Subject: Walking legs for our treadmill lab

Hello,

Our group studies how much of walking comes from springy muscles and how much from control. For this we need a tethered biped with spring-coupled legs: two legs under a small body, walking on our treadmill. Its springs should do the work of the main muscles at the front and back of thigh and shank. We need one machine. It carries no payload.

Our cameras and belt ask for a hip height of 430 to 530 mm and a width of no more than 550 mm, tether aside. Please stay under 2.5 kg. A guide over the belt takes an upright 12 mm round tube and keeps it from pitching and leaning, but lets it rise and travel. An M4 bolt across the tube, 10 mm below its top, stops the drop and takes a catch cord. The guide needs 60 mm of clear tube under that bolt, and we must be able to set the tube 30 mm higher.

We have 24 V with 70 W for the drives, and 5 V for small things. Controller and supplies stand beside the belt. Each hip must give and bear 4.5 N m at peak. We want to walk at 0.6 m/s or more, with room for 30 degrees of hip swing each way, 75 degrees of knee bend, and 25 degrees up and 30 down at the ankle.

Between runs we adjust the pull along the thigh by hand, without tools, in steps of 2 mm or less. The calf's pull must change by 10 N either way on command, during a run.

Students write the control code, so a leg that runs into its end of travel at full speed must not break anything. Expect 200 hours of walking in a dry lab, and repairs with hand tools.

Parts and outside work together should cost about 6,000 euros.

Regards,
The locomotion group

**Design reasoning**

**What has to be driven**

The first question is how many joints get a motor. A 24 V gearmotor with encoder that gives 4.5 N m weighs about 370 g. With one at each hip I estimate 2.08 kg for the whole robot. Two more at the knees would make it 2.82 kg, over the 2.5 kg limit, and would hide the effect that the group wants to measure. So only the hips are driven, and springs move knees and ankles.

The leg is 225 mm of thigh, 200 mm of shank and 54 mm from ankle to sole: 479 mm at the hip. Swinging 18 degrees each way, a step is 2 x 0.479 x sin 18 = 0.30 m. At 1.25 strides a second that is 0.74 m/s. The hip then peaks at 18 x 2 pi x 1.25 = 141 degrees/s.

If the whole weight of 20.4 N lands on a foot 27 degrees ahead, the hip sees 20.4 x 0.479 x sin 27 = 4.4 N m, so the 4.5 N m asked for is a real load. A 30 W brushed motor with 50 mN m and a 103:1 planetary gearhead gives 0.05 x 103 x 0.7 = 3.6 N m continuously. At 5,500 rpm it turns the hip at 320 degrees/s. The driver's current limit holds the peak at 4.5 N m. I allow 2.6 N m rms for walking, an estimate to be tested.

**Keeping landings out of the gearhead**

Hanging the thigh straight on the gearhead's 6 mm shaft saves a coupling and two bearings. But a side push of 9 N at the sole is 9 x 0.479 = 4.3 N m at the hip, or 200 MPa in that shaft, and the gearhead's own bearings would take it in every step. Instead the thigh sits on an 8 mm stainless shaft in two ball bearings, 34.4 mm between centres, which see 125 N each. A jaw coupling passes little but torque. Its hubs are clamped by M3 screws of class 12.9. With 6.6 kN of squeeze and a friction of 0.15, the smaller one holds 6,600 x 0.15 x 0.006 = 5.9 N m. Keys are the reserve.

The gearmotors point outward. Inboard there is no room: each is 112 mm long, and the robot's middle is only 63 mm from each leg. Over the encoder ribbons the robot is 496 mm wide.

The encoder only counts, so a small board over each hip senses two magnets as the thigh passes the vertical, and zeroes the count in each stride.

At 40 degrees each way a striker on the hip block lands flat on a polyurethane wedge. Leg and rotor bring about 0.94 J at full speed. I estimate that this puts 3.9 N m into the gearhead.

**A frame of tubes**

A frame milled in one piece would fix the leg lengths. Clamped 12 mm tubes let the group change a length by sawing a new one, and weigh little: the thigh's 192 mm of 12 x 0.8 tube is 15 g, against 59 g for solid rod.

The guide tube has the worst load. Both hips pushing the same way give 9 N m of pitch. Standing on one leg gives 20.4 x 0.063 = 1.3 N m of lean, and the 9 N side push, 527 mm below the clamp's top, adds 4.7. Together that is 10.8 N m. In 6061 with a 0.8 mm wall it means 146 MPa reversed, over the alloy's long-life limit of about 97. So this one tube is 7075 with a 1 mm wall: 10.8 N m on 87.8 mm³ is 123 MPa, against about 159. The cross tube stays 6061, at about 90 MPa.

**Four tendons a leg**

Each tendon is a steel spring in line with thin wire rope. The front thigh tendon runs from hip to shank over a 32 mm acetal pulley at the knee, with a 15 mm arm. The rear one runs behind. The calf tendon pulls a spur 22 mm behind the ankle, and the shin tendon lifts the toe. The front thigh spring has a wire check loop, taut at 123 mm, so that its hooks never see more than 63 N.

The calf spring could sit on the shank, where nothing rubs. But then its servo and leads would swing with the leg. I put spring and servo in a tray on the pelvis and lead the rope down a PTFE-lined sheath. That costs energy: over 320 degrees of bend at a friction of 0.055 the factor is 1.36. At 10 mm of stroke the spring holds 99 N, the heel pulls 134 and gets 72 back. With a lever of about 21 mm there, that is still 1.5 N m of push-off. In a steady stride, with 60 N in the spring, it is 60 / 1.36 x 0.021 = 0.9.

The servo turns an eccentric of 2 mm throw in the spring's hook. At 7.6 N/mm that shifts the preload by 15 N each way. A 60 N stride asks 0.12 N m of a servo rated at 0.18. The thigh tendons are wound by knobs. Pull one up, turn it, let go, and a cross drops into a 12-step ratchet: pi x 6.8 / 12 = 1.8 mm of wire a step.

**Knee, ankle and feet**

At the knee a fork straddles a block with two bearings. The fork's tongue meets a rubber pad at a straight knee and a steel pin at 90 degrees. The same fork, upside down, carries the ankle, so four forks come from one milling program. Knee blocks fit either leg.

The nuts on each axle clamp a row of sleeves, inner rings and a spacer. The spacer keeps 0.1 mm under each bearing flange, so tightening doesn't load the balls.

For the feet I buy a pair of child's cushion-heel prosthetic feet, and cut and drill them for the ankle piece. Moulding a foot with a soft heel would need tools for two pieces, and the 6,000 euros must cover the whole robot.

**Making one**

For a single robot nothing may need tooling. Blocks and forks are milled from 6061 bar, because they hold reamed seats and clamp threads. Shafts, spacers and axles are turned. The motor bracket is a sawn length of angle, and the tendon bracket is laser-cut and bent. The trays have cups, teeth and lanes inside, so they are printed in ABS.

Assembly starts with the centre clamp on the cross tube. Each hip is built on the bench with its drive and slid on from the end. Legs, trays and tendons follow. Nearly everything comes apart with hex keys, a cross-head screwdriver and a spanner; crimped wires are replaced. Motor and sensor leads are tied to the cross tube and end in one round plug. The servos have their own plugs.

**Against the email**

- Hip height: met, 479 mm on straight legs, within 430 to 530. Width: met, 496 mm of 550. Mass: met at an estimated 2.08 kg of 2.5, to be weighed.
- Guide: met. The tube is 12 mm with an M4 clearance hole 10 mm from its top, and the bolt's underside stands 76 mm above the servos, where 60 are asked. The flexible sheaths loop 30 mm higher than these, about 20 mm clear of the tube, so a guide that reaches further out needs a tube 20 mm longer. I must ask the group for its reach. The tube reaches 40 mm below its clamp, so it can rise by 30 with full grip. A round tube doesn't stop the robot from turning about it. The feet must, which is to be tested.
- Supply: met in continuous running. Servos and sensors take the 5 V, and the hips draw 2 x 24 x 1.4 = 67 W of 70. At the current limit of 1.75 A both would draw 84 W for moments, so the two drivers must be held to 70 W together, by a setting that the students' code can't change. So far only their currents are limited, and this setting must be added. At such a peak that leaves each motor about 70 / (2 x 1.75) = 20 V, which takes speed from the hips, not torque.
- Hip torque: not shown. 0.0625 x 103 x 0.7 = 4.5 N m is just what is asked, with no margin in the gearhead, and the efficiency of 0.7 is assumed and must be measured. I expect walking to touch that limit, so a gearhead with a higher peak must be found before release.
- Speed: 0.74 m/s by geometry against 0.6, to be tested.
- Ranges: met for each joint alone, with 40 degrees each way at the hip, 90 at the knee, 30 up and 35 down at the ankle, against 30, 75, 25 and 30. Not all together: with the hip 20 degrees back, the check loop is taut at about 57 of knee bend. Whether their gaits need more there is a question to the group.
- Adjustment: met by hand, with 1.8 mm steps against 2. On command it isn't shown: 15 N each way at the spring is 15 / 1.36 = 11 N at the heel, against 10. That margin is thin and rests on the sheath's estimated friction, so it is to be tested. The stretch of rope and sheath takes from it and must be worked out; below 10 N the eccentric needs more throw.
- Running into a stop: at the hip, met by estimate if the motor is off. Missed if it keeps driving: the gearhead may then see nearly 10 N m, twice its peak. The controller must brake from 37 degrees. As students write its code, each end of the hip's swing must also get a switch before release, which cuts the driver's current toward the stop before the striker lands. Their place at the hip, their leads to the drivers and a trip point between 37 and 40 degrees have still to be worked out: at 320 degrees/s those 3 degrees last 9 ms. The model doesn't have these switches yet. The blow on the steel pins that end the travel at knee and ankle must be calculated, and the pins are to be tested.
- 200 hours: that is 900,000 strides. The tubes are inside their limits on paper, the cross tube by only 7 MPa and without counting any fretting at the clamp's edge. That sum is due before release, and if it fails, the cross tube gets the guide tube's alloy and wall. Tubes, ropes, sheaths, springs and gearheads are to be tested.
- Repairs: met with hand tools and crimping pliers; pressed bearings need a vice.
- Cost: not costed; parts and outside work must be priced before anything is ordered. Two motors instead of four, bought feet, shared forks and printed trays serve it.

Two weaknesses stay open. The front thigh spring gives 48 x 0.015 = 0.72 N m at the knee, while standing on one knee bent by 30 degrees needs 20.4 x 0.055 = 1.1. So the hip must help to straighten the stance knee onto its pad. If it can't, the spring and its check loop must be changed to give 1.1 / 0.015 = 73 N. And there is no brake: when the power is cut, the legs fold and the cord catches the robot. The group has yet to confirm that its cord will.

design.py (build123d, millimetres) builds the pieces and their assembly, and ends with product, the parts list, where each made piece names the folder of its shop programs. Its other words: bodies: what moves as one, the first standing still; joins: how the copies of a body hold; joints: a tree, each at 0 in the pose drawn; stops: copies that meet at the end of a range; couples: gears, screws, belts and cables; springs: their two ends; cables: drawn only; order: each copy with the way it comes from, and how far; show: about six seconds of the product at work; yearly: how many are made in a year; spec: the ratings, loads, sizes and flows of such a product; drives: what moves each axis; balances: it walks, flies, swims or balances. Part 1 of 3:

FILE: design.py
"""Tethered biped: one gearmotor at each hip, passive knees and ankles, four spring tendons a leg.

It walks toward -x; its left side is -y. Leg pieces are built about their joint, with the axle along y.
"""
import functools
import math
from bisect import bisect
from collections import defaultdict, namedtuple
from itertools import accumulate
from typing import NamedTuple

from build123d import *


# ---------------------------------------------------------------- skeleton
LEFT, RIGHT = -1, 1
SIDES = {LEFT: "left", RIGHT: "right"}
LEG_Y = 63
THIGH, SHANK, ANKLE = 225, 200, 54
HIP_RANGE, KNEE_RANGE, ANKLE_RANGE = (-40, 40), (0, 90), (-35, 30)  # thigh forward, knee bent, toe up
POSE = {LEFT: (35, 32.5, 7), RIGHT: (3.5, 41, 24)}  # hip, knee, ankle
HIP_Z = 451.5

# ---------------------------------------------------------------- tubes, clamps and screws
TUBE_D, TUBE_WALL, TUBE_EDGE = 12, 0.8, 0.2
CROSS_TUBE, CROSS_Z = 365, 34
GUIDE_TUBE, GUIDE_X, GUIDE_FOOT = 200, 19, -16
GUIDE_WALL = 1  # the guide tube is of 7075: it takes the reaction of both hips, and the lean toward the swinging leg
GUIDE_EYE = 10  # from the top: an M4 bolt ends the tube's drop in the treadmill's guide, and takes its catch cord
SLIT, LEAD_IN, SMALL_LEAD = 1, 0.5, 0.3
PITCH = {2: 0.4, 3: 0.5, 4: 0.7, 5: 0.8, 6: 1}
CLEAR = {2: 2.4, 3: 3.4, 4: 4.5, 6: 6.6}
HEAD_SINK_D, HEAD_SINK = 6, 3  # counterbore of an M3 socket screw
DRILL_POINT = 140

# ---------------------------------------------------------------- pelvis
CLAMP_X, CLAMP_TOP, CLAMP_SCREW_Z = 18, 48, 44
CENTRE_Y, CENTRE_BOTTOM, CENTRE_SCREW_Y, CENTRE_FILLET = 46, 24, 17, 4.5
BOSS_Y, BOSS_END, BOSS_SCREW_X, BOSS_SCREW_Z = 18, 35, 30, (30, 42)
# Hip carrier: about the hip's centre, +y outward.
CARRIER_X, CARRIER_END, PLATE_Z, PLATE_T = 30, 63, 17, 5
LUG_GAP, LUG_T = 25, 6
LUG_OUT = LUG_GAP / 2 + LUG_T
TOWER_Y, TOWER_W = (-4, 54), 18
TOWER_HOLLOW_D, TOWER_HOLLOW = 15, 9.5
# At each end of the range the hip block's striker lands flat on a buffer, which is backed by a wing of the inner lug and held in by the wing's lip
# Leg and rotor bring 0.94 J at full speed. That squeezes a buffer by a quarter, in 12 degrees, with 10 N m at the wing and 3.9 in the gearhead;
# with the motor still driving, by a third, in 18 degrees.
LUG_R, WING_X, WING_Z, WING_T, WING_ROOT, WING_FILLET = 11, 57, (3, 15), 10, 14, 2.5
BUFFER_R, BUFFER_T, BUFFER_ANGLE, STRIKER_ANGLE = (14, 28), 8, 50, 20
BUFFER_FACE, WING_Y = HIP_RANGE[1] + STRIKER_ANGLE, LUG_GAP / 2 + WING_T
TRAY_SCREWS = [(way * 6, y + way * 6) for y in TOWER_Y for way in (-1, 1)]
BRACKET_SCREWS = [(x, y) for x in (-9, 9) for y in (27, 40)]
BRACKET_PINS, CLINCH_D = [(0, 24), (0, 42)], 4.2  # they line the gearmotor up with the hip shaft
PIN_SLOT_W, PIN_SLOT_L = 3.04, 4  # the bracket takes the second pin in a slot, which points to the first
STANDOFF_AT, STANDOFF = [(-10, 13), (10, 13)], 5
# Motor bracket: a length of angle 50 x 35 x 3.
MOTOR_Y, ANGLE_T, ANGLE_LONG, ANGLE_SHORT, ANGLE_L = 55, 3, 50, 35, 40
# Tendon bracket: a channel on the carrier's inner side, with a sheath stop behind each flange.
CHANNEL_T, CHANNEL_R, CHANNEL_X, CHANNEL_FLANGE, CHANNEL_Z = 1.5, 2, 73, 16, (-11, 25)
CHANNEL_Y = -LUG_OUT - STANDOFF - CHANNEL_T
CHANNEL_SHAFT_D, CHANNEL_SPARE_D, CHANNEL_SPARE_X, CHANNEL_SPARE_Z = 11, 2.5, 27, (-5, 7, 19)
STOP_T, STOP_Y, STOP_SCREW_Y, STOP_SCREW_Z, STOP_BORE_Y, STOP_SEAT = 6, (-21.5, -12.5), -15, (-5, 19), -18.5, 26
STOP_X = CHANNEL_X / 2 - CHANNEL_T - STOP_T / 2

# ---------------------------------------------------------------- hip drive
HIP_BEARING, JOINT_BEARING = (8, 16, 18), (6, 13, 15)  # F688-2Z and F686-2Z: bore, outside, flange
BEARING_W, BEARING_FLANGE = 5, 1.1
FLANGE_GAP = 0.1  # under each flange: the inner rings of a pair meet their spacers first, so that clamping them doesn't load the balls
BEARING_PROUD = BEARING_FLANGE + FLANGE_GAP
SHAFT_PLAY, PRESS, PIN_PRESS = 0.01, 0.01, 0.02
PILOT_PLAY, RING_BOSS = 0.3, 0.3  # a spacer is piloted in its bearing's seat, and only its boss touches the inner ring
COLLAR_D, COLLAR_T, SHAFT_FLAT, SHAFT_THREAD, END_CAP, END_CAP_BORE = 10, 1.9, 0.5, 8, 4, 4.2
COLLAR_Y = LUG_OUT + BEARING_PROUD
SHAFT_START = 0.3 - COLLAR_Y  # short of the bearing's face, so that the end cap clamps the inner rings
COUPLING_D, COUPLING_HUB, COUPLING_GAP, JAW_ANGLE, JAW_BORE, JAW_PLAY = 20, 10, 8, 55, 11, 0.5
# The clamps carry the peak of 4.5 N m: an M3 screw of class 12.9, tightened to 2 N m, squeezes a hub with 6.6 kN, which at a friction of 0.15 holds 5.9 N m on the
# gearhead's shaft and 7.9 on the hip shaft. The keys are their reserve, and bear over the hubs' whole length: alone, with 190 and 140 MPa on 7075 that yields at 500.
HUB_SCREW_X, HUB_SCREW_SEAT, HUB_SCREW_SINK = -6.5, 3, 5.8
KEY_W, KEY_L, KEY_DEPTH, HUB_KEYWAY = 2, COUPLING_HUB, 1.2, 1  # DIN 6885 B 2 x 2 x 10
COUPLING_Y = COLLAR_Y + COLLAR_T
SHAFT_END, COUPLING_END = COUPLING_Y + COUPLING_HUB, COUPLING_Y + 2 * COUPLING_HUB + COUPLING_GAP
CROSS_BOLT_Y, CROSS_BOLT_D = (-6, 6), 3.1
GEAR_D, GEAR_L, GEAR_PILOT, GEAR_PILOT_H, GEAR_PCD, GEAR_THREAD = 32, 43, 19, 2, 26, 6
GEAR_SHAFT_D, GEAR_SHAFT, GEAR_RATIO = 6, 20, 103
GEAR_SCREWS = [(GEAR_PCD / 2 * math.cos(math.radians(a)), GEAR_PCD / 2 * math.sin(math.radians(a))) for a in range(45, 360, 90)]
CAN_D, CAN_L, ENCODER_L = 30, 52, 17
MOTOR_L = GEAR_L + CAN_L + ENCODER_L
RIBBON_W, RIBBON_T, RIBBON_R, RIBBON_END = 12.7, 1, 13, 56
RIBBON_LOOP = (CAN_D / 2 + RIBBON_T - RIBBON_R, -MOTOR_L - 5)  # its centre, across and along the motor
RIBBON_ANGLE, LEAD_ANGLE = {LEFT: 205, RIGHT: 270}, {LEFT: 345, RIGHT: 370}  # round the motor, from +x toward +z
TIE_W, TIE_T, TIE_HEAD, TIE_AT = 4.8, 1.2, 6.5, {LEFT: (60, 74), RIGHT: (60,)}
BOARD_X, BOARD_Y, BOARD_T, BOARD_SCREW_X, BOARD_HOLE, BOARD_PLUG_Y = 30, 23, 1.6, 12.5, 2.2, 7
MAGNET_D, MAGNET_H, MAGNET_X, MAGNET_Z = 3, 2, (-3, 3), 7.8  # north pole up in front, south pole up behind

# ---------------------------------------------------------------- leg blocks
# Every block holds its tube in the same slit socket, which points to -z.
SOCKET_X, SOCKET_Y, SOCKET_R, SOCKET_SLIT, SOCKET_VENT = 20, 24, 1, 15, 9
SOCKET_SCREW_Y, SOCKET_SCREW_IN = 9, 6
SPARE_D, SPARE_X, SPARE_ROWS, SPARE_DEPTH = 2, (-6, 6), (2.5, 11.5), 7  # four holes in each side, from the mouth
HEAD_Y = 22  # width of the hip's hub and of the knee's ears
HIP_MOUTH, HIP_SEAT, HIP_NECK = 35, 14, 13
HIP_HOLLOW = 7  # above the tube's seat
HIP_CHAMFER = 1  # at the mouth, which passes the tendon bracket while a buffer is squeezed
KNEE_MOUTH, KNEE_SEAT, KNEE_NECK, KNEE_SLOT = 40, 19, 17, 12
EAR_R, SLOT_ROOF, SLOT_R, KNEE_STOP_SCREW = 15, 15.5, 4.5, (6.5, -23)
EAR_FILLET = 6
FORK_MOUTH, FORK_SEAT, FORK_SHOULDER, FORK_WEB, FORK_GAP, FORK_Y = 38, 19, 22, 17, 32, 40
# The tip of the fork's tongue lies on the axle's height. At a straight knee it presses 2.5 MPa on a pad in a pocket, and squeezes it by a tenth
TONGUE_X, TONGUE_Y, TONGUE_NOSE, TONGUE_TIP, TONGUE_ROOT = -4.7, 11, -14, 3, 15
TONGUE = [(TONGUE_X, 0), (TONGUE_NOSE, 0), (TONGUE_NOSE, -TONGUE_TIP), (-SOCKET_X / 2, -TONGUE_ROOT), (-SOCKET_X / 2, -FORK_WEB), (TONGUE_X, -FORK_WEB)]
PAD_X, PAD_Y, PAD_T, PAD_R, PAD_LIP = (-13.3, TONGUE_X), 11.6, 5, 3, 3
ANCHOR_Z = -22
ANKLE_Y, ANKLE_SLOT, ANKLE_FLOOR, ANKLE_BASE = 28, 18, 11, 20
SPUR_EYE, SPUR_R, SPUR_T, SPUR_CHAMFER = (22, -5), 3, 4, 9  # the ankle piece's spur lies in the heel, and is the lever of GAS
PIN_D, DOWEL_X, DOWEL_IN, DOWEL_L = 3, -7, 5, 10
AXLE_THREAD, AXLE_SHOULDER, AXLE_END, AXLE_RELIEF, AXLE_RELIEF_D = 5, 19.4, 28.5, 1.6, 3.8
AXLE_KEY, AXLE_KEY_DEPTH = 2.5, 2.5  # a hexagon socket in each end holds the axle while its nuts are tightened
SPACER_D, SPACER_COLLAR, SLEEVE_PLAY, PULLEY_PLAY = 8, 0.8, 0.02, 0.1
PULLEY_D, PULLEY_W, PULLEY_GROOVE, PULLEY_GROOVE_W = 32, 3.5, 1.5, 1.6
PULLEY_Y = (HEAD_Y / 2 + BEARING_PROUD + FORK_GAP / 2) / 2
AXLE_WASHER = 1
THIGH_TUBE, SHANK_TUBE = THIGH - HIP_SEAT - KNEE_SEAT, SHANK - 2 * FORK_SEAT


def turned(x, z, angle):
    """The point (x, z), turned about y."""
    a = math.radians(angle)
    return x * math.cos(a) + z * math.sin(a), z * math.cos(a) - x * math.sin(a)


def from_plumb(r, angle):
    """The point (x, z) that lies so many degrees behind the line straight down."""
    return turned(0, -r, -angle)


BUFFER = [from_plumb(r, BUFFER_FACE + angle) for radii, angle in ((BUFFER_R, 0), (BUFFER_R[::-1], BUFFER_ANGLE)) for r in radii]
STRIKER = [from_plumb(r, way * STRIKER_ANGLE) for way in (-1, 1) for r in (HIP_NECK / math.cos(math.radians(STRIKER_ANGLE)), BUFFER_R[1])[::-way]]
# The fork's tongue meets these pins at the ends of the range
KNEE_PIN = turned(TONGUE_X + PIN_D / 2, -11, -KNEE_RANGE[1])
ANKLE_PINS = [turned(-TONGUE_X - PIN_D / 2, 11, -ANKLE_RANGE[1]), turned(11.5, -PIN_D / 2, -ANKLE_RANGE[0])]

# ---------------------------------------------------------------- tendons
# Named after the muscles: RF (rectus femoris) and BF (biceps femoris) cross hip and knee, GAS (gastrocnemius) knee and ankle, TA (tibialis anterior) the ankle.
# The wires are stainless rope 7 x 19, and PTFE-coated where they run in a sheath; that of 0.8 breaks at 530 N. A sheath is a flat steel coil with a PTFE liner
# and a white jacket. Their friction is 0.055, which over the 320 degrees that the sheath of GAS turns is a factor of 1.36
WIRE_D, WIRE_HOLE, SHEATH_D, SHEATH_HOLE = 0.8, 1.5, 2.5, 2.6
TA_WIRE_D = 0.6  # rope of 0.45 in a nylon coat, which breaks at 170 N
# A cap is crimped on a sheath's end, and is glued in at the tray and held by a set screw at the knee, so that a slack wire doesn't let the sheath out
CAP_D, CAP_L, CAP_FLOOR, CAP_HOLE, CAP_SCREW_Z = 3.1, 7, 0.5, 3.2, 3
# Where a wire swings, its hole ends in a trumpet: radius, depth
STOP_FLARE, GUIDE_FLARE, SPUR_FLARE = (8, 5.2), (3, 2.6), (1.5, 1.5)
KNEE_STOP_X, KNEE_STOP_H, KNEE_STOP_T, KNEE_STOP_BORE_X, KNEE_STOP_SEAT = (0, 18), 11, 6, 15, 5
KNEE_STOP_LIP = 3
GAS_MOUTH = (KNEE_STOP_BORE_X, 20.5)  # over the knee, where the wire leaves the trumpet's wall
ANCHOR_T, ANCHOR_Y, ANCHOR_H, ANCHOR_R, ANCHOR_EYE = 4, 35, (-7.5, 4.5), 2, 14.5
POST_D, POST_H, POST_EYE, POST_STUD, POST_RELIEF, POST_RELIEF_D, EYE_D = 5, 9.5, 6.5, 6, 1.3, 2.3, 2.5
GUIDE_T, GUIDE_Y, GUIDE_H, FITTING_R = 5, (-3, 13), 9, 3
# The TA guide, about the fork's face at the height of its screw. The rope turns by 87 degrees at most, on a groove's floor that is round for 120 degrees
NOSE_X, NOSE_Y, NOSE_Z, NOSE_CHAMFER, NOSE_LIP = 10, 6, (-7, 7.5), 5, 2
NOSE_R, NOSE_AT, NOSE_GROOVE = 6, (-7, 5), 1.6
NIPPLE_D, NIPPLE_L, NIPPLE_SEAT = 3, 3, 3.1
CRIMP_L, CRIMP_WALL, LOOP_R, CONNECTOR_AT = 4, 0.7, 2, 50
# A tendon only pulls: BF and GAS go slack as the knee bends. The springs' hooks are pinched shut in the wires' crimped eyes, and can't come off.
Spring = namedtuple("Spring", "wire outside coils free fitted")  # lengths from hook to hook
RF_SPRING = Spring(1.3, 10, 39, 67, {LEFT: 88, RIGHT: 105})  # 1.13 N/mm; 48 N in a stride, 63 N at 123 long, where its check loop is taut
BF_SPRING = Spring(0.9, 9.5, 50, 62, {LEFT: 85, RIGHT: 64})  # 0.21 N/mm; 7 N in a stride, 8 N at the ends of the ranges
TA_SPRING = Spring(0.7, 5, 70, 57, {LEFT: 71, RIGHT: 63.5})  # 0.44 N/mm; 11 N and 14 N
# GAS is sized with its sheath's friction: 10 mm of stroke load it with 99 N, for which the heel pulls 134 N, and gets 72 N back.
GAS_SPRING = Spring(1.9, 12, 17, 50.5, dict.fromkeys(SIDES, 53.5))  # 7.6 N/mm; 60 N in a steady stride, 159 N on the slider's stop. It lies in the tray
HOOK_NECK = 1  # a hook is as long as the coils are wide inside, and this much more
TA_TOP = 105  # from the TA guide up to its spring's upper hook
RF_TIE_AT, RF_BOW = 14, 2
GAS_SLACK = 2
GAS_BEND = {LEFT: (30, -2, -30), RIGHT: (38, 2, -30)}  # where its sheath passes the hip

# ---------------------------------------------------------------- adjuster trays
TRAY_X, TRAY_Y, TRAY_H, TRAY_FLOOR, TRAY_WALL, TRAY_AT, TRAY_R = 115, 88, 22, 1.6, 10, 87, 1
SKIN, WALL_POCKETS = 1.6, {-1: [(-24, 24), (34, 42.4), (-42.4, -34)], 1: [(10.5, 15.5), (-15.5, -10.5), (34, 42.4), (-42.4, -34)]}  # front, rear
LID_T, LID_SCREWS = 2, [(x, y) for x in (-51.5, 51.5) for y in (-29, 29)]
LID_Z, WALL_X = TRAY_H - LID_T, TRAY_X / 2 - TRAY_WALL
LID_WINDOW_D, LID_WINDOWS = 20, [(-33, -27), (-33, 27)]
INSERT_D, INSERT_L, LID_BOSS_D, LID_BOSS = 4, 5, 8, 3
RIB_T, RIB_H, RIBS = 2, 5, [(12, 1 - WALL_X), (29, -20)]  # under the lid: y each way, and the x where it starts
SERVO_L, SERVO_W, SERVO_EARS, SERVO_EAR_T, SERVO_HOLES, SERVO_UP, SERVO_DOWN = 37, 15, 53, 2, 46, 8, 24
SERVO_AXIS, SERVO_COLLAR, SPLINE_D, SPLINE_H, SERVO_X = 11, 1.5, 4.8, 3.5, -18.5
HORN_HUB, HORN_HUB_H, HORN_T, HORN_WEB, HORN_TIP, HORN_SCREWS = 7, 3, 1.5, 1, 5, [(-6, 0), (-10, 0)]  # its arm points away from the spring
# The servo sets the preload of GAS by an eccentric pin in the spring's front hook, with a journal in a bush in the floor. 60 N on its throw are 0.12 N m
CAM_PIN, CAM_THROW, CAM_H, CAM_FLANGE_D, CAM_FLANGE, CAM_WEB_D, CAM_WEB, CAM_JOURNAL, CAM_PLAY = 3.6, 2, 2.2, 8.6, 2.5, 8, 1.2, 4.5, 0.02
BUSH = (5.5, 4, 4)  # ISO 3547: outside, bore, length
CAM_X, CAM_TOP = SERVO_X - SERVO_AXIS, TRAY_H + SERVO_EAR_T - SERVO_UP - SERVO_COLLAR - SPLINE_H
GAS_Z, BRIDGE_X, BRIDGE_Z = CAM_TOP - CAM_FLANGE - CAM_H / 2, (CAM_X - 7, CAM_X + 4.4), 4.8
# The spring's rear hook and the wire's nipple sit in a slider. When the wire goes slack, it comes to rest on the lane's stops, and the spring stays taut
SLIDER_X, SLIDER_Y, SLIDER_Z, SLIDER_SLOT, SLIDER_SEAT, SLIDER_TRAVEL, SLIDER_PRESS = (-4, 10), 16.6, (TRAY_FLOOR + 0.1, 13.7), (2.2, 3.6), 7, 18, 0.07
GAS_PINS = GAS_SPRING.fitted[LEFT] - GAS_SPRING.wire - (CAM_PIN + PIN_D) / 2
SLIDER_AT = CAM_X + math.sqrt(GAS_PINS ** 2 - CAM_THROW ** 2)
LANE_Y, LANE_H, LANE_SLOT, LANE_STOP, LANE_PLAY = 17, 8, 7, (6, 13.4), 0.3  # a stop's length, and the gap between the two
WINDERS = [(29, -23), (29, 23)]
SPINDLE_D, SPINDLE_CORE, SPINDLE_FLANGE, SPINDLE_RIM, SPINDLE_GROOVE = 5, 6, 19, 1, 4
SPINDLE_PLAY, SPINDLE_TAIL, SPINDLE_TOP, SPINDLE_NIPPLE = 0.3, 4.8, 26, 3.5
# A spring presses a winder's cross into a ratchet in the tray's floor. It clicks on in steps of 1.8 mm of wire, and lets go when its knob is pulled
DOG_W, DOG_H, DOG_FILLET, LOCK_LIFT, LOCK_Z = 1.6, 1.6, 4, 2, 5
TEETH, TOOTH_R, TOOTH_H, TOOTH_TOP, TOOTH_L, TOOTH_PLAY = 12, 7.5, 1.4, 0.5, 2.2, 0.2
CUP_D, CUP_H, CUP_SLOT = 19.6, 14, 2.4  # a cup round the flanges keeps slack turns in their groove
LOCK_SPRING_Z = LOCK_Z + DOG_H + SPINDLE_GROOVE + 2 * SPINDLE_RIM
LOCK_SPRING = Spring(0.8, 8, 3, 12, dict.fromkeys(SIDES, LID_Z - LOCK_SPRING_Z))  # presses with 17 N
KNOB_D, KNOB_H, KNOB_HUB, KNOB_HUB_H, KNOB_SCREW_Z = 22, 14, 11, 7, 3.5
FERRULE_D, FERRULE_L, FERRULE_RIM, FERRULE_RIM_T, FERRULE_SEAT, FERRULE_PLAY = 5, 8, 6, 1, 6, 0.2
WINDER_Z = LOCK_Z + DOG_H + SPINDLE_RIM + SPINDLE_GROOVE / 2
# where BF, GAS and RF leave the rear wall: y, z
OUTLETS = [(WINDERS[0][1] + (SPINDLE_CORE + WIRE_D) / 2, WINDER_Z), (0, GAS_Z), (WINDERS[1][1] - (SPINDLE_CORE + WIRE_D) / 2, WINDER_Z)]

# ---------------------------------------------------------------- leads
MOTOR_LEAD_D, SIGNAL_D, SERVO_WIRE_D = 3.5, 2, 1.2
BUNDLE_D, BUNDLE_TIE_Y, BUNDLE_ANGLE, TETHER_TIE = 12, 174, 20, (22, 226, 16)
LEAD_TIE_Y, LEAD_TIE = -38, (2.5, 1, 4)  # width, thickness, head
TAPE_W, TAPE_T, BAND_ANGLES = 13, 0.3, (235, 255)  # grey tape holds the left motor's two leads together, and a black band lies round its ribbon's loop
SERVO_PLUG, SUPPLY_PLUG, TETHER_PLUG_D, TETHER_PLUG_L = (8, 4, 26), (8, 3, 14), 16, 22

# ---------------------------------------------------------------- foot, about the ankle
# A child's cushion-heel prosthetic foot with one M6 bolt. It is bought, cut away round the ankle, and drilled for the dowel and for TA.
# Rows of the left foot: x, outer and inner side, sole, top, fullness above and below, height of the widest line.
FOOT = [(-105, -3, 7, -40, -33, (2.2, 2.5), -38), (-102, -12, 15, -43, -30, (2.2, 2.5), -39), (-95, -20, 22, -46, -27, (2.3, 3), -41),
        (-84, -26, 27, -50, -25, (2.4, 3.5), -44), (-69, -29, 28, -53, -22, (2.4, 4), -47), (-56, -29, 27, -ANKLE, -16, (2.4, 4), -48),
        (-43, -27, 25, -53, -7, (2.5, 4), -47), (-30, -26, 23, -52, 5, (2.7, 4), -46), (-15, -25, 22, -52, 16, (3.2, 4), -46),
        (0, -25, 23, -53, 20, (3.5, 4), -47), (14, -24, 23, -ANKLE, 17, (3.2, 4), -48), (24, -18, 18, -ANKLE, 6, (3, 4), -48),
        (30, -10, 10, -53, -15, (2.8, 3.5), -48), (32, -3, 3, -52, -34, (2.5, 3), -48)]
SOLE_LINE = [(-115, -33), (-95, -38.5), (-80, -42), (-60, -44.5), (-40, -44), (-20, -43), (5, -44), (40, -45)]
NOTCH = [(-31, 11), (-12, -ANKLE_BASE), (13, -ANKLE_BASE), (17, -4), (45, -4), (45, 30), (-31, 30)]
KEEL_W, KEEL_SIDE = 20, [(25, -ANKLE_BASE), (-40, -ANKLE_BASE), (-80, -29), (-80, -34.5), (25, -30)]
BOLT_SEAT, BOLT_HOLE = -29.5, 13
TOE_WIRE_X, INSTEP, SPUR_SLOT = -74, (-30, 5), 7
EYELET_D, EYELET_L, EYELET_RIM, EYELET_RIM_T, EYELET_Z = 2, 3, 4, 0.8, -23.5  # where TA enters the forefoot
TOE_NIPPLE_Z, THREADING_HOLE = -31, 3.5  # a new wire goes in from below with its nipple

X, Y, Z = Vector(1, 0, 0), Vector(0, 1, 0), Vector(0, 0, 1)
UP, DOWN = (Align.CENTER, Align.CENTER, Align.MIN), (Align.CENTER, Align.CENTER, Align.MAX)


# ================================================================ features
class Bore(NamedTuple):
    """A hole from `at` along `way`. kind: drill, flat (flat floor), tap, ream, or seat (bored to a shoulder). flare: a trumpet at its mouth."""
    at: tuple
    way: Vector
    d: float
    depth: float
    kind: str = "drill"
    through: bool = False
    lead: float = 0
    flare: tuple = ()

    @property
    def core(self):
        """Diameter and full depth of what is drilled."""
        if self.kind == "tap":
            return self.d - PITCH[self.d], self.depth + (0 if self.through else 2 * PITCH[self.d])
        return self.d, self.depth


def trumpet(d, r, depth):
    """The room of a hole's rounded mouth, under z = 0."""
    with BuildPart() as room:
        with BuildSketch(Plane.XZ):
            Rectangle(d / 2 + r, depth, align=(Align.MIN, Align.MAX))
            with Locations((d / 2 + r, -depth)):
                Circle(r, mode=Mode.SUBTRACT)
        revolve(axis=Axis.Z)
    return room.part


def flared(at, way, d, length, flare):
    """A hole with a trumpet at each end, about a point."""
    return [Bore(tuple(Vector(at) - w * length / 2), w, d, length / 2, through=True, flare=flare) for w in (way, -way)]


def drill(holes):
    for hole in holes:
        with Locations(Plane(hole.at, z_dir=-hole.way)):
            Cylinder(hole.d / 2, hole.depth, align=DOWN, mode=Mode.SUBTRACT)
            if hole.flare:
                add(trumpet(hole.d, *hole.flare), mode=Mode.SUBTRACT)
            if hole.lead:
                Cone(hole.d / 2, hole.d / 2 + hole.lead, hole.lead, align=DOWN, mode=Mode.SUBTRACT)
            if hole.lead and hole.through:
                with Locations((0, 0, -hole.depth)):
                    Cone(hole.d / 2 + hole.lead, hole.d / 2, hole.lead, align=UP, mode=Mode.SUBTRACT)
            if hole.kind in ("drill", "tap") and not hole.through:
                d, depth = hole.core
                Cylinder(d / 2, depth, align=DOWN, mode=Mode.SUBTRACT)
                with Locations((0, 0, -depth)):
                    Cone(0, d / 2, d / 2 / math.tan(math.radians(DRILL_POINT / 2)), align=DOWN, mode=Mode.SUBTRACT)


def block(x, y, z, mode=Mode.ADD):
    """A box. Each side is a size about the middle, or (from, to)."""
    spans = [sorted(s) if isinstance(s, tuple) else (-s / 2, s / 2) for s in (x, y, z)]
    with Locations(tuple(sum(s) / 2 for s in spans)):
        Box(*(b - a for a, b in spans), mode=mode)


def barrel(d, z0, z1, mode=Mode.ADD):
    with Locations((0, 0, min(z0, z1))):
        Cylinder(d / 2, abs(z1 - z0), align=UP, mode=mode)


def pinch(at, way, width, sunk=False):
    """The holes of an M3 screw that draws the slit in the middle of a clamp shut."""
    far = tuple(Vector(at) + way * width)
    holes = [Bore(at, way, CLEAR[3], width / 2 - 0.4), Bore(far, -way, 3, width / 2, "tap", True)]
    return [Bore(at, way, HEAD_SINK_D, HEAD_SINK, "flat")] * sunk + holes


def socket(mouth, neck):
    """The body of a tube socket."""
    with BuildSketch(Plane.XY.offset(-mouth)) as section:
        RectangleRounded(SOCKET_X, SOCKET_Y, SOCKET_R)
    extrude(section.sketch, amount=mouth - neck)


def socket_screws(mouth):
    return [(SOCKET_X / 2, y, SOCKET_SCREW_IN - mouth) for y in (-SOCKET_SCREW_Y, SOCKET_SCREW_Y)]


def socket_holes(mouth, seat, striker=0):
    """striker: the side on which one takes the place of the second row of spare holes."""
    return [Bore((0, 0, -mouth), Z, TUBE_D, mouth - seat, "seat", lead=LEAD_IN),
            *[hole for at in socket_screws(mouth) for hole in pinch(at, -X, SOCKET_X)],
            *[Bore((x, way * SOCKET_Y / 2, row - mouth), -way * Y, SPARE_D, SPARE_DEPTH)
              for way in (-1, 1) for row in SPARE_ROWS[:1 if way == striker else 2] for x in SPARE_X]]


def socket_slit(mouth, width=SOCKET_Y):
    block(SLIT, width, (-mouth, SOCKET_SLIT - mouth), Mode.SUBTRACT)


def through_y(x, z, d, width, lead=0):
    """A reamed hole through both ears."""
    return Bore((x, width / 2, z), -Y, d, width, "ream", True, lead)


def sleeve(outside, bore, length, edge=0):
    with BuildPart() as part:
        barrel(outside, 0, length)
        barrel(bore, 0, length, Mode.SUBTRACT)
        if edge:
            chamfer(part.edges().filter_by(GeomType.CIRCLE), edge)
    return part.part


def keyway(d, z):
    """On the +x side of a shaft along z. Its round ends lie beyond the key's square ones."""
    with BuildSketch(Plane((d / 2 - KEY_DEPTH, 0, z), x_dir=Z, z_dir=X)) as slot:
        SlotCenterToCenter(KEY_L, KEY_W)
    extrude(slot.sketch, amount=d / 2, mode=Mode.SUBTRACT)


# ================================================================ pelvis
def tube(length, wall=TUBE_WALL):
    return sleeve(TUBE_D, TUBE_D - 2 * wall, length, TUBE_EDGE)


def make_cross_tube():
    return tube(CROSS_TUBE)


GUIDE_TUBE_HOLE = Bore((TUBE_D / 2, 0, GUIDE_TUBE - GUIDE_EYE), -X, CLEAR[4], TUBE_D, through=True)


def make_guide_tube():
    with BuildPart() as guide:
        add(tube(GUIDE_TUBE, GUIDE_WALL))
        drill([GUIDE_TUBE_HOLE])
    return guide.part


CENTRE_SCREWS = [((-CLAMP_X / 2, y, CLAMP_SCREW_Z), X) for y in (-CENTRE_SCREW_Y, CENTRE_SCREW_Y)]
BOSS_SCREWS = [((BOSS_SCREW_X, BOSS_Y / 2, z), -Y) for z in BOSS_SCREW_Z]
CENTRE_HOLES = [through_y(0, CROSS_Z, TUBE_D, CENTRE_Y, LEAD_IN),
                Bore((GUIDE_X, 0, CLAMP_TOP), -Z, TUBE_D, CLAMP_TOP - CENTRE_BOTTOM, "ream", True, LEAD_IN),
                *[hole for at, way in CENTRE_SCREWS for hole in pinch(at, way, CLAMP_X, True)],
                *[hole for at, way in BOSS_SCREWS for hole in pinch(at, way, BOSS_Y, True)]]


def make_centre_clamp():
    with BuildPart() as clamp:
        with BuildSketch(Plane.XY.offset(CENTRE_BOTTOM)) as plan:
            Rectangle(CLAMP_X, CENTRE_Y)
            Rectangle(BOSS_END, BOSS_Y, align=(Align.MIN, Align.CENTER))
            fillet([v for v in plan.vertices() if abs(v.Y) < BOSS_Y and v.X < BOSS_END - 1], CENTRE_FILLET)
            fillet([v for v in plan.vertices() if abs(v.Y) > BOSS_Y or v.X > BOSS_END - 1], SOCKET_R)
        extrude(amount=CLAMP_TOP - CENTRE_BOTTOM)
        drill(CENTRE_HOLES)
        block(SLIT, CENTRE_Y, (CROSS_Z, CLAMP_TOP), Mode.SUBTRACT)
        block((GUIDE_X, BOSS_END), SLIT, (CENTRE_BOTTOM, CLAMP_TOP), Mode.SUBTRACT)
    return clamp.part


TOWER_SCREWS = [((-CLAMP_X / 2, y, CLAMP_SCREW_Z), X) for y in TOWER_Y]
CARRIER_HOLES = [Bore((0, -LUG_OUT, 0), Y, HIP_BEARING[1] - PRESS, 2 * LUG_OUT, "ream", True, 0.3),
                 Bore((0, TOWER_Y[0] - TOWER_W / 2, CROSS_Z), Y, TUBE_D, TOWER_Y[1] - TOWER_Y[0] + TOWER_W, "ream", True, LEAD_IN),
                 *[Bore((x, -LUG_OUT, z), Y, 3, LUG_T, "tap", True) for x, z in STANDOFF_AT],
                 *[hole for at, way in TOWER_SCREWS for hole in pinch(at, way, CLAMP_X, True)],
                 *[Bore((x, y, CLAMP_TOP), -Z, 3, 6, "tap") for x, y in TRAY_SCREWS],
                 *[Bore((x, y, PLATE_Z), Z, CLEAR[3], PLATE_T, through=True) for x, y in BRACKET_SCREWS],
                 *[Bore((x, y, PLATE_Z + PLATE_T), -Z, PIN_D - PIN_PRESS, PLATE_T, "ream", True) for x, y in BRACKET_PINS]]
CARRIER_UNDERSIDE = [*[Bore((x, 0, PLATE_Z), Z, 2, PLATE_T, "tap", True) for x in (-BOARD_SCREW_X, BOARD_SCREW_X)],
                     *[Bore((0, y, PLATE_Z), Z, TOWER_HOLLOW_D, TOWER_HOLLOW, "flat") for y in TOWER_Y]]


def make_hip_carrier():
    with BuildPart() as carrier:
        with BuildSketch(Plane.XZ.offset(-LUG_OUT)):
            Circle(CARRIER_X / 2)
            Rectangle(CARRIER_X, PLATE_Z, align=(Align.CENTER, Align.MIN))
        extrude(amount=LUG_T)
        with BuildSketch(Plane.XZ.offset(LUG_GAP / 2)) as lug:
            with Locations((0, WING_Z[0])):
                Rectangle(WING_X, WING_Z[1] - WING_Z[0], align=(Align.CENTER, Align.MIN))
            for way in (-1, 1):
                Polygon((0, 0), *[(way * x, z) for x, z in BUFFER[1:3]][::way], align=None, mode=Mode.SUBTRACT)
            Circle(LUG_R)
            fillet([v for v in lug.vertices() if WING_Z[0] + 0.1 < v.Y < WING_Z[1] - 0.1], WING_FILLET)
        extrude(amount=WING_T)
        block(2 * WING_ROOT, (-WING_Y, -LUG_OUT), 2 * PLATE_Z, Mode.SUBTRACT)
        block(CARRIER_X, (-LUG_OUT, -LUG_GAP / 2), (WING_Z[1], PLATE_Z))
        block(CARRIER_X, (-LUG_OUT, CARRIER_END), (PLATE_Z, PLATE_Z + PLATE_T))
        with BuildSketch(Plane.XY.offset(PLATE_Z + PLATE_T)):
            with Locations(*[(0, y) for y in TOWER_Y]):
                RectangleRounded(CLAMP_X, TOWER_W, SOCKET_R)
        extrude(amount=CLAMP_TOP - PLATE_Z - PLATE_T)
        drill(CARRIER_HOLES + CARRIER_UNDERSIDE)
        block(SLIT, (-LUG_OUT, CARRIER_END), (CROSS_Z, CLAMP_TOP), Mode.SUBTRACT)
    return carrier.part


def make_hip_buffer():
    """It lies flat, with the hip's centre at the origin."""
    with BuildPart() as buffer:
        with BuildSketch() as wedge:
            Polygon(*BUFFER, align=None)
            fillet(wedge.vertices().sort_by(Axis.Y)[-1], WING_FILLET)
        extrude(amount=BUFFER_T)
    return buffer.part


MOTOR_BRACKET_HOLES = [Bore((0, MOTOR_Y, 0), -Y, GEAR_PILOT, ANGLE_T, "ream", True),
                       *[Bore((x, MOTOR_Y, z), -Y, CLEAR[3], ANGLE_T, through=True) for x, z in GEAR_SCREWS],
                       *[Bore((x, y, PLATE_Z), -Z, CLINCH_D, ANGLE_T, through=True) for x, y in BRACKET_SCREWS],
                       Bore((*BRACKET_PINS[0], PLATE_Z), -Z, PIN_D, ANGLE_T, "ream", True)]


def make_motor_bracket():
    with BuildPart() as bracket:
        block(ANGLE_L, (MOTOR_Y - ANGLE_T, MOTOR_Y), (PLATE_Z - ANGLE_LONG, PLATE_Z))
        block(ANGLE_L, (MOTOR_Y - ANGLE_SHORT, MOTOR_Y), (PLATE_Z - ANGLE_T, PLATE_Z))
        drill(MOTOR_BRACKET_HOLES)
        with BuildSketch(Plane.XY.offset(PLATE_Z)):
            with Locations(BRACKET_PINS[1]):
                SlotOverall(PIN_SLOT_L, PIN_SLOT_W, rotation=90)
        extrude(amount=-ANGLE_T, mode=Mode.SUBTRACT)
    return bracket.part


CHANNEL_WEB_HOLES = [(0, 0, CHANNEL_SHAFT_D), *[(x, z, CLEAR[3]) for x, z in STANDOFF_AT],
                     *[(way * CHANNEL_SPARE_X, z, CHANNEL_SPARE_D) for way in (-1, 1) for z in CHANNEL_SPARE_Z]]


def make_tendon_bracket():
    with BuildPart() as bracket:
        with BuildSketch(Plane.XY.offset(CHANNEL_Z[0])):
            with Locations((0, CHANNEL_Y + CHANNEL_FLANGE)):
                RectangleRounded(CHANNEL_X, 2 * CHANNEL_FLANGE, CHANNEL_R + CHANNEL_T)
                RectangleRounded(CHANNEL_X - 2 * CHANNEL_T, 2 * (CHANNEL_FLANGE - CHANNEL_T), CHANNEL_R, mode=Mode.SUBTRACT)
                Rectangle(CHANNEL_X, CHANNEL_FLANGE, align=(Align.CENTER, Align.MIN), mode=Mode.SUBTRACT)
        extrude(amount=CHANNEL_Z[1] - CHANNEL_Z[0])
        drill([Bore((x, CHANNEL_Y, z), Y, d, CHANNEL_T, through=True) for x, z, d in CHANNEL_WEB_HOLES])
        drill([Bore((CHANNEL_X / 2, STOP_SCREW_Y, z), -X, CLEAR[3], CHANNEL_X, through=True) for z in STOP_SCREW_Z])
    return bracket.part


HIP_STOP_HOLES = [Bore((0, STOP_BORE_Y, CHANNEL_Z[1]), -Z, SHEATH_HOLE, STOP_SEAT),
                  Bore((0, STOP_BORE_Y, CHANNEL_Z[0]), Z, WIRE_HOLE, CHANNEL_Z[1] - CHANNEL_Z[0] - STOP_SEAT, through=True, flare=STOP_FLARE),
                  *[Bore((STOP_T / 2, STOP_SCREW_Y, z), -X, 3, STOP_T, "tap", True) for z in STOP_SCREW_Z]]


def make_hip_sheath_stop():
    with BuildPart() as stop:
        block(STOP_T, STOP_Y, CHANNEL_Z)
        drill(HIP_STOP_HOLES)
    return stop.part


def make_index_board():
    with BuildPart() as board:
        with BuildSketch():
            Rectangle(BOARD_X, BOARD_Y)
            with Locations((-BOARD_SCREW_X, 0), (BOARD_SCREW_X, 0)):
                Circle(BOARD_HOLE / 2, mode=Mode.SUBTRACT)
        extrude(amount=BOARD_T)
    return board.part


# ================================================================ hip drive
HIP_SHAFT_HOLES = [Bore((HIP_BEARING[0] / 2, 0, z), -X, CROSS_BOLT_D, HIP_BEARING[0], through=True) for z in CROSS_BOLT_Y]
HIP_SHAFT_THREAD = Bore((0, 0, SHAFT_START), Z, 4, SHAFT_THREAD, "tap")


def make_hip_shaft():
    """Along z, which points outward. The thread's core goes right through"""
    with BuildPart() as shaft:
        barrel(HIP_BEARING[0] - SHAFT_PLAY, SHAFT_START, SHAFT_END)
        chamfer(shaft.edges().filter_by(GeomType.CIRCLE), LEAD_IN)
        barrel(COLLAR_D, COLLAR_Y, COUPLING_Y)
        keyway(HIP_BEARING[0], COUPLING_Y + COUPLING_HUB / 2)
        barrel(HIP_SHAFT_THREAD.core[0], SHAFT_START, SHAFT_END, Mode.SUBTRACT)
        drill([HIP_SHAFT_THREAD, *HIP_SHAFT_HOLES])
    return shaft.part


HIP_SPACER = COLLAR_Y - BEARING_W - HEAD_Y / 2


def make_hip_spacer():
    """Its boss is at the top."""
    with BuildPart() as spacer:
        barrel(HIP_BEARING[1] - PILOT_PLAY, 0, HIP_SPACER - RING_BOSS)
        barrel(COLLAR_D, 0, HIP_SPACER)
        barrel(HIP_BEARING[0] + 0.1, 0, HIP_SPACER, Mode.SUBTRACT)
    return spacer.part


def make_hip_end_cap():
    return sleeve(COLLAR_D, END_CAP_BORE, END_CAP)


def inner_ring(size):
    return sleeve(size[0] + 2.2, size[0], BEARING_W)


def outer_ring(size):
    """With its balls and shields. The flange is at the top."""
    with BuildPart() as ring:
        barrel(size[1], 0, BEARING_W)
        chamfer(ring.edges().sort_by(Axis.Z)[0], 0.2)
        barrel(size[2], BEARING_W - BEARING_FLANGE, BEARING_W)
        barrel(size[0] + 2.4, 0, BEARING_W, Mode.SUBTRACT)
        for z in (0, BEARING_W - 0.3):
            barrel(size[1] - 1.8, z, z + 0.3, Mode.SUBTRACT)
    return ring.part


def jaws(count):
    with BuildSketch() as sectors:
        with PolarLocations(0, count, 90):
            Polygon((0, 0), polar(COUPLING_D, -JAW_ANGLE / 2), polar(COUPLING_D, JAW_ANGLE / 2), align=None)
        Circle(JAW_BORE / 2, mode=Mode.SUBTRACT)
        Circle(COUPLING_D / 2, mode=Mode.INTERSECT)
    return sectors.sketch


HUB_SCREW = (HUB_SCREW_X, HUB_SCREW_SEAT, COUPLING_HUB / 2)


def coupling_hub(bore):
    """Its back lies on z = 0, its jaws on y, its keyway toward +x. A screw draws the slit on the other side shut."""
    with BuildPart() as hub:
        barrel(COUPLING_D, 0, COUPLING_HUB)
        extrude(jaws(2), amount=COUPLING_HUB + COUPLING_GAP - JAW_PLAY)
        chamfer(hub.faces().sort_by(Axis.Z)[0].edges(), LEAD_IN)
        drill([Bore((0, 0, 0), Z, bore, COUPLING_HUB, through=True, lead=SMALL_LEAD)])
        block((0, bore / 2 + HUB_KEYWAY), KEY_W + 0.02, (0, COUPLING_HUB), Mode.SUBTRACT)
        block((-COUPLING_D, 0), SLIT, (0, COUPLING_HUB), Mode.SUBTRACT)
        drill([Bore(HUB_SCREW, way, d, depth, through=True)
               for way, d, depth in ((Y, HUB_SCREW_SINK, COUPLING_D), (-Y, CLEAR[3], HUB_SCREW_SEAT), (-Y, 3, COUPLING_D))])
    return hub.part


def make_key():
    with BuildPart() as key:
        block(KEY_L, KEY_W, (0, KEY_W))
    return key.part


def make_coupling_spider():
    with BuildPart() as spider:
        barrel(COUPLING_D - JAW_PLAY, JAW_PLAY, COUPLING_GAP - JAW_PLAY)
        barrel(GEAR_SHAFT_D + 1, 0, COUPLING_GAP, Mode.SUBTRACT)
        extrude(jaws(4), amount=COUPLING_GAP, mode=Mode.SUBTRACT)
    return spider.part


# The gearmotor's face lies on z = 0
STAGE_Z, RING_D = (-9.5, -19.5, -29.5), 26
GEAR_KEY_Z = MOTOR_Y - COUPLING_END + COUPLING_HUB / 2


def make_gearhead():
    with BuildPart() as case:
        barrel(GEAR_D, -GEAR_L, 0)
        chamfer(case.edges().filter_by(GeomType.CIRCLE), 0.4)
        with BuildSketch(Plane.XY.offset(-6)):  # seam between bearing flange and ring gear
            Circle(GEAR_D / 2)
            Circle(GEAR_D / 2 - 0.3, mode=Mode.SUBTRACT)
        extrude(amount=0.4, mode=Mode.SUBTRACT)
        barrel(GEAR_PILOT - 0.03, 0, GEAR_PILOT_H)
        barrel(RING_D, 3 - GEAR_L, STAGE_Z[0] + 0.5, Mode.SUBTRACT)
        barrel(GEAR_SHAFT_D + 0.06, -GEAR_L, GEAR_PILOT_H, Mode.SUBTRACT)
        drill([Bore((x, y, 0), -Z, 3, GEAR_THREAD, "flat") for x, y in GEAR_SCREWS])
    return case.part


def make_gearhead_shaft():
    """With the three stages of carriers, suns and planets."""
    with BuildPart() as shaft:
        barrel(GEAR_SHAFT_D, STAGE_Z[-1], GEAR_SHAFT)
        chamfer(shaft.edges().sort_by(Axis.Z)[-1], 0.4)
        keyway(GEAR_SHAFT_D, GEAR_KEY_Z)
        for z in STAGE_Z:
            barrel(RING_D - 3, z - 3, z)
            with PolarLocations(8, 3):
                barrel(9.4, z - 9, z - 3)
    return shaft.part


def make_motor_can():
    end = -GEAR_L - CAN_L
    with BuildPart() as can:
        barrel(CAN_D, end, -GEAR_L)
        barrel(CAN_D - 7, end + 12, -GEAR_L - 5, Mode.SUBTRACT)  # between the magnets
        barrel(10, end + 3, end + 12, Mode.SUBTRACT)  # between the brushes
        barrel(4.06, end, -GEAR_L, Mode.SUBTRACT)
    return can.part


def make_motor_rotor():
    end = -GEAR_L - CAN_L
    with BuildPart() as rotor:
        barrel(4, end - 9, STAGE_Z[-1] - 4)
        barrel(5.8, STAGE_Z[-1] - 9, STAGE_Z[-1] - 4)  # pinion
        barrel(CAN_D - 8, end + 13, -GEAR_L - 6)  # winding
        barrel(9, end + 4, end + 13)  # commutator
        barrel(20, end - 7, end - 6)  # code wheel
    return rotor.part


def make_encoder():
    with BuildPart() as cap:
        barrel(CAN_D, -MOTOR_L, ENCODER_L - MOTOR_L)
        fillet(cap.edges().sort_by(Axis.Z)[0], 2)
        barrel(CAN_D - 4, 5 - MOTOR_L, ENCODER_L - MOTOR_L, Mode.SUBTRACT)
    return cap.part


def make_encoder_ribbon():
    """It loops from the cap back along the can's +x side, and ends in a keyed ten-way plug."""
    x, turn = CAN_D / 2 + RIBBON_T, RIBBON_LOOP[1]
    with BuildPart() as ribbon:
        with BuildSketch(Plane.XZ):
            with Locations(RIBBON_LOOP):
                Circle(RIBBON_R)
                Circle(RIBBON_R - RIBBON_T, mode=Mode.SUBTRACT)
                Rectangle(2 * RIBBON_R, RIBBON_R, align=(Align.CENTER, Align.MIN), mode=Mode.SUBTRACT)
        extrude(amount=RIBBON_W / 2, both=True)
        block((x - 2 * RIBBON_R, x - 2 * RIBBON_R + RIBBON_T), RIBBON_W, (turn, -MOTOR_L))
        block((x - RIBBON_T, x), RIBBON_W, (turn, -RIBBON_END))
        block((x - RIBBON_T, x + 5), 17, (-RIBBON_END, 11 - RIBBON_END))
        block((x + 5, x + 5.8), 4, (4 - RIBBON_END, 11 - RIBBON_END))
    return ribbon.part

def loop(circles, grow):
    """The face inside a strap that is drawn tight round circles (x, y, r), given anticlockwise."""
    rim = lambda c, a: (c[0] + (c[2] + grow) * math.cos(a), c[1] + (c[2] + grow) * math.sin(a))
    pairs = list(zip(circles, circles[1:] + circles[:1]))
    normals = [math.atan2(b[1] - a[1], b[0] - a[0]) - math.acos((a[2] - b[2]) / math.dist(a[:2], b[:2])) for a, b in pairs]
    with BuildSketch() as face:
        with BuildLine():
            for (a, b), n, after in zip(pairs, normals, normals[1:] + normals[:1]):
                Line(rim(a, n), rim(b, n))
                ThreePointArc(rim(b, n), rim(b, n + (after - n) % math.tau / 2), rim(b, after))
        make_face()
    return face.sketch


def cable_tie(circles, head_y, width=TIE_W, thick=TIE_T, head=TIE_HEAD):
    with BuildPart() as tie:
        extrude(loop(circles, thick), amount=width / 2, both=True)
        block(head, (head_y - head, head_y), head + 1)
        extrude(loop(circles, 0), amount=head, both=True, mode=Mode.SUBTRACT)
    return tie.part


def polar(r, angle):
    return r * math.cos(math.radians(angle)), r * math.sin(math.radians(angle))


def motor_tie(side):
    can, lead = (0, 0, CAN_D / 2), (*polar(CAN_D / 2 + MOTOR_LEAD_D / 2 + 0.1, LEAD_ANGLE[side]), MOTOR_LEAD_D / 2 + 0.1)
    edges = [(*tuple(Vector(CAN_D / 2 + RIBBON_T / 2, y).rotate(Axis.Z, RIBBON_ANGLE[side]))[:2], RIBBON_T / 2) for y in (-RIBBON_W / 2, RIBBON_W / 2)]
    return cable_tie([can, *edges, can, lead], -CAN_D / 2)


def make_bundle_tie():
    return cable_tie([(0, 0, TUBE_D / 2), (*polar((TUBE_D + BUNDLE_D) / 2, BUNDLE_ANGLE), BUNDLE_D / 2)], -TUBE_D / 2)


def make_tether_tie():
    return cable_tie([(0, 0, BUNDLE_D / 2), (0, 1, BUNDLE_D / 2)], -BUNDLE_D / 2)


RF_STRAND = (RF_SPRING.outside + WIRE_D) / 2


def make_spring_tie():
    spring, strands = (0, 0, RF_SPRING.outside / 2), [(way * RF_STRAND, 0, WIRE_D) for way in (1, -1)]
    return cable_tie([strands[0], spring, strands[1], spring], -RF_SPRING.outside / 2, *LEAD_TIE)


def make_lead_tie():
    return cable_tie([(0, 0, TUBE_D / 2), ((TUBE_D + SIGNAL_D) / 2 + 0.1, 0, SIGNAL_D / 2 + 0.1)], TUBE_D / 2 + LEAD_TIE[2], *LEAD_TIE)


LEAD_GAP = MOTOR_LEAD_D / 2 + 0.1


def make_lead_tape():
    leads = [(x, 0, LEAD_GAP) for x in (-LEAD_GAP, LEAD_GAP)]
    with BuildPart() as tape:
        extrude(loop(leads, TAPE_T), amount=TAPE_W / 2, both=True)
        extrude(loop(leads, 0), amount=TAPE_W, both=True, mode=Mode.SUBTRACT)
    return tape.part


def make_ribbon_band():
    """About the axis of the ribbon's loop, from +x on."""
    with BuildPart() as band:
        with BuildSketch(Plane.XZ):
            with Locations((RIBBON_R - RIBBON_T / 2, 0)):
                Rectangle(RIBBON_T + 2 * TAPE_T, RIBBON_W + 2 * TAPE_T)
                Rectangle(RIBBON_T, RIBBON_W, mode=Mode.SUBTRACT)
        revolve(axis=Axis.Z, revolution_arc=BAND_ANGLES[1] - BAND_ANGLES[0])
    return band.part


# ================================================================ legs
def hip_block_holes(side):
    return [through_y(0, 0, HIP_BEARING[0], HEAD_Y, LEAD_IN), *socket_holes(HIP_MOUTH, HIP_SEAT, striker=-side),
            *[Bore((SOCKET_X / 2, y, 0), -X, CROSS_BOLT_D, SOCKET_X, through=True) for y in CROSS_BOLT_Y],
            *[Bore((x, 0, SOCKET_X / 2), -Z, MAGNET_D + 0.1, SOCKET_X / 2 - MAGNET_Z, "flat") for x in MAGNET_X],
            Bore((0, 0, -HIP_SEAT), Z, SOCKET_VENT, HIP_HOLLOW, "flat")]


def hip_block(side):
    """Its two bolts pass through the shaft and draw the slit hub onto it, so that it has no play when the torque turns round. The striker is on its inner side."""
    with BuildPart() as hip:
        with BuildSketch(Plane.XZ):
            Circle(SOCKET_X / 2)
            Rectangle(SOCKET_X, HIP_NECK, align=(Align.CENTER, Align.MAX))
        extrude(amount=HEAD_Y / 2, both=True)
        socket(HIP_MOUTH, HIP_NECK)
        block(SOCKET_X, (0, -side * SOCKET_Y / 2), (-HIP_MOUTH, -HIP_NECK))
        with BuildSketch(Plane.XZ) as outline:
            Rectangle(SOCKET_X, 2 * HIP_MOUTH)
            chamfer(outline.vertices(), HIP_CHAMFER)
        extrude(amount=SOCKET_Y, both=True, mode=Mode.INTERSECT)
        with BuildSketch(Plane.XZ):
            Polygon(*STRIKER, align=None)
        extrude(amount=WING_Y, dir=-side * Y)
        drill(hip_block_holes(side))
        socket_slit(HIP_MOUTH, 2 * WING_Y)
        block(SLIT, HEAD_Y, (0, SOCKET_X / 2), Mode.SUBTRACT)
    return hip.part


def make_left_hip_block():
    return hip_block(LEFT)


def make_right_hip_block():
    return hip_block(RIGHT)


KNEE_BLOCK_HOLES = [through_y(0, 0, JOINT_BEARING[1] - PRESS, HEAD_Y, 0.3), through_y(KNEE_PIN[0], -KNEE_PIN[1], PIN_D - PIN_PRESS, HEAD_Y),
                    *socket_holes(KNEE_MOUTH, KNEE_SEAT),
                    *[Bore((KNEE_STOP_SCREW[0], way * SOCKET_Y / 2, KNEE_STOP_SCREW[1]), -way * Y, 3, 6.7, "tap") for way in (-1, 1)]]


def ears(neck, width):
    """A round head on a neck as deep as a socket."""
    with BuildSketch(Plane.XZ) as side:
        Circle(EAR_R)
        Rectangle(SOCKET_X, neck, align=(Align.CENTER, Align.MAX))
        fillet([v for v in side.vertices() if abs(abs(v.X) - SOCKET_X / 2) < 0.01 and abs(math.hypot(*v) - EAR_R) < 0.01], EAR_FILLET)
    extrude(side.sketch, amount=width / 2, both=True)


def make_knee_block():
    """It is fitted with its socket up. The pad lies at the front of its slot, behind a lip."""
    with BuildPart() as knee:
        ears(KNEE_NECK, HEAD_Y)
        socket(KNEE_MOUTH, KNEE_NECK)
        block(2 * EAR_R, KNEE_SLOT, (PAD_LIP - PAD_T, EAR_R), Mode.SUBTRACT)
        with BuildSketch(Plane.XY.offset(-PAD_T)):
            with Locations((PAD_X[0], 0)):
                RectangleRounded(2 * EAR_R, KNEE_SLOT, PAD_R, align=(Align.MIN, Align.CENTER))
        extrude(amount=PAD_T, mode=Mode.SUBTRACT)
        with BuildSketch(Plane.XY.offset(-SLOT_ROOF)):
            with Locations((TONGUE_X, 0)):
                RectangleRounded(2 * EAR_R, KNEE_SLOT, SLOT_R, align=(Align.MIN, Align.CENTER))
        extrude(amount=SLOT_ROOF, mode=Mode.SUBTRACT)
        drill(KNEE_BLOCK_HOLES)
        socket_slit(KNEE_MOUTH)
    return knee.part


FORK_HOLES = [through_y(0, 0, SPACER_D, FORK_Y, 0.3), *socket_holes(FORK_MOUTH, FORK_SEAT),
              Bore((0, 0, -FORK_SEAT), Z, SOCKET_VENT, FORK_SEAT - FORK_WEB, through=True),
              *[Bore((way * SOCKET_X / 2, y, ANCHOR_Z), -way * X, 3, 7.5, "tap") for way in (-1, 1) for y in (-SOCKET_SCREW_Y, SOCKET_SCREW_Y)]]


def make_joint_fork():
    """One at each end of the shank."""
    with BuildPart() as fork:
        with BuildSketch(Plane.XZ):
            Circle(SOCKET_X / 2)
            Rectangle(SOCKET_X, FORK_SHOULDER, align=(Align.CENTER, Align.MAX))
        extrude(amount=FORK_Y / 2, both=True)
        block(SOCKET_X, FORK_GAP, (-FORK_WEB, SOCKET_X), Mode.SUBTRACT)
        with BuildSketch(Plane.XZ):
            Polygon(*TONGUE, align=None)
        extrude(amount=TONGUE_Y / 2, both=True)
        socket(FORK_MOUTH, FORK_SHOULDER)
        drill(FORK_HOLES)
        socket_slit(FORK_MOUTH)
    return fork.part


ANKLE_HOLES = [through_y(0, 0, JOINT_BEARING[1] - PRESS, ANKLE_Y, 0.3), *[through_y(x, z, PIN_D - PIN_PRESS, ANKLE_Y) for x, z in ANKLE_PINS],
               Bore((0, 0, -ANKLE_BASE), Z, 6, ANKLE_BASE - ANKLE_FLOOR, "tap", True),
               Bore((DOWEL_X, 0, -ANKLE_BASE), Z, PIN_D - PIN_PRESS, ANKLE_BASE - ANKLE_FLOOR, "ream", True),
               *flared((SPUR_EYE[0], 0, SPUR_EYE[1]), Y, EYE_D, SPUR_T, SPUR_FLARE)]
SPUR_X, SPUR_TOP = (SPUR_EYE[0] - SPUR_R, SPUR_EYE[0] + SPUR_R), SPUR_EYE[1] + SPUR_R


def make_ankle_piece():
    with BuildPart() as ankle:
        ears(ANKLE_BASE, ANKLE_Y)
        with BuildSketch(Plane.XZ) as spur:
            with Locations((0, -ANKLE_BASE)):
                Rectangle(SPUR_X[1], ANKLE_BASE + SPUR_TOP, align=Align.MIN)
            chamfer(spur.vertices().group_by(Axis.X)[-1].sort_by(Axis.Y)[0], SPUR_CHAMFER)
            fillet(spur.vertices().group_by(Axis.X)[-1].sort_by(Axis.Y)[-1], SPUR_R)
        extrude(amount=SPUR_T / 2, both=True)
        block((-EAR_R, SPUR_X[0]), ANKLE_SLOT, (-ANKLE_FLOOR, EAR_R), Mode.SUBTRACT)
        drill(ANKLE_HOLES)
    return ankle.part


def make_thigh_tube():
    return tube(THIGH_TUBE)


def make_shank_tube():
    return tube(SHANK_TUBE)


AXLE_KEY_HOLE = Bore((0, 0, AXLE_END), -Z, AXLE_KEY, AXLE_KEY_DEPTH + 0.5)


def make_axle():
    """Along z, with M5 at both ends"""
    with BuildPart() as axle:
        barrel(JOINT_BEARING[0] - SHAFT_PLAY, 0, AXLE_SHOULDER)
        chamfer(axle.edges().sort_by(Axis.Z)[-1], 0.3)
        barrel(AXLE_RELIEF_D, AXLE_SHOULDER, AXLE_SHOULDER + AXLE_RELIEF)
        barrel(AXLE_THREAD, AXLE_SHOULDER + AXLE_RELIEF, AXLE_END)
        chamfer(axle.edges().sort_by(Axis.Z)[-1], 0.6)
        with BuildSketch(Plane.XY.offset(AXLE_END)):
            RegularPolygon(AXLE_KEY / 2, 6, major_radius=False)
        extrude(amount=-AXLE_KEY_DEPTH, mode=Mode.SUBTRACT)
        drill([AXLE_KEY_HOLE])
        mirror(about=Plane.XY)
    return axle.part


def spacers(width):
    """Lengths of the spacer between the bearings of a head so wide, and of the sleeves from the bearings to the fork's outer faces."""
    return width + 2 * BEARING_PROUD - 2 * BEARING_W, (FORK_Y - width) / 2 - BEARING_PROUD


def spool(length):
    """Its collars keep it on the axis until the axle comes."""
    with BuildPart() as spacer:
        barrel(SPACER_D, 0, length)
        for z in (RING_BOSS, length - RING_BOSS - SPACER_COLLAR):
            barrel(JOINT_BEARING[1] - PILOT_PLAY, z, z + SPACER_COLLAR)
        barrel(JOINT_BEARING[0] + 0.1, 0, length, Mode.SUBTRACT)
    return spacer.part


def axle_sleeve(length):
    """It goes in from outside, through the fork's cheek, and carries the axle. Its end on z = 0 meets the bearing."""
    with BuildPart() as bush:
        barrel(SPACER_D - SLEEVE_PLAY, 0, length)
        chamfer(bush.edges().sort_by(Axis.Z)[0], SMALL_LEAD)
        barrel(JOINT_BEARING[0], 0, length, Mode.SUBTRACT)
        chamfer(bush.faces().sort_by(Axis.Z)[-1].inner_wires()[0].edges(), SMALL_LEAD)
    return bush.part


def make_knee_spacer():
    return spool(spacers(HEAD_Y)[0])


def make_pulley_spacer():
    return axle_sleeve(spacers(HEAD_Y)[1])
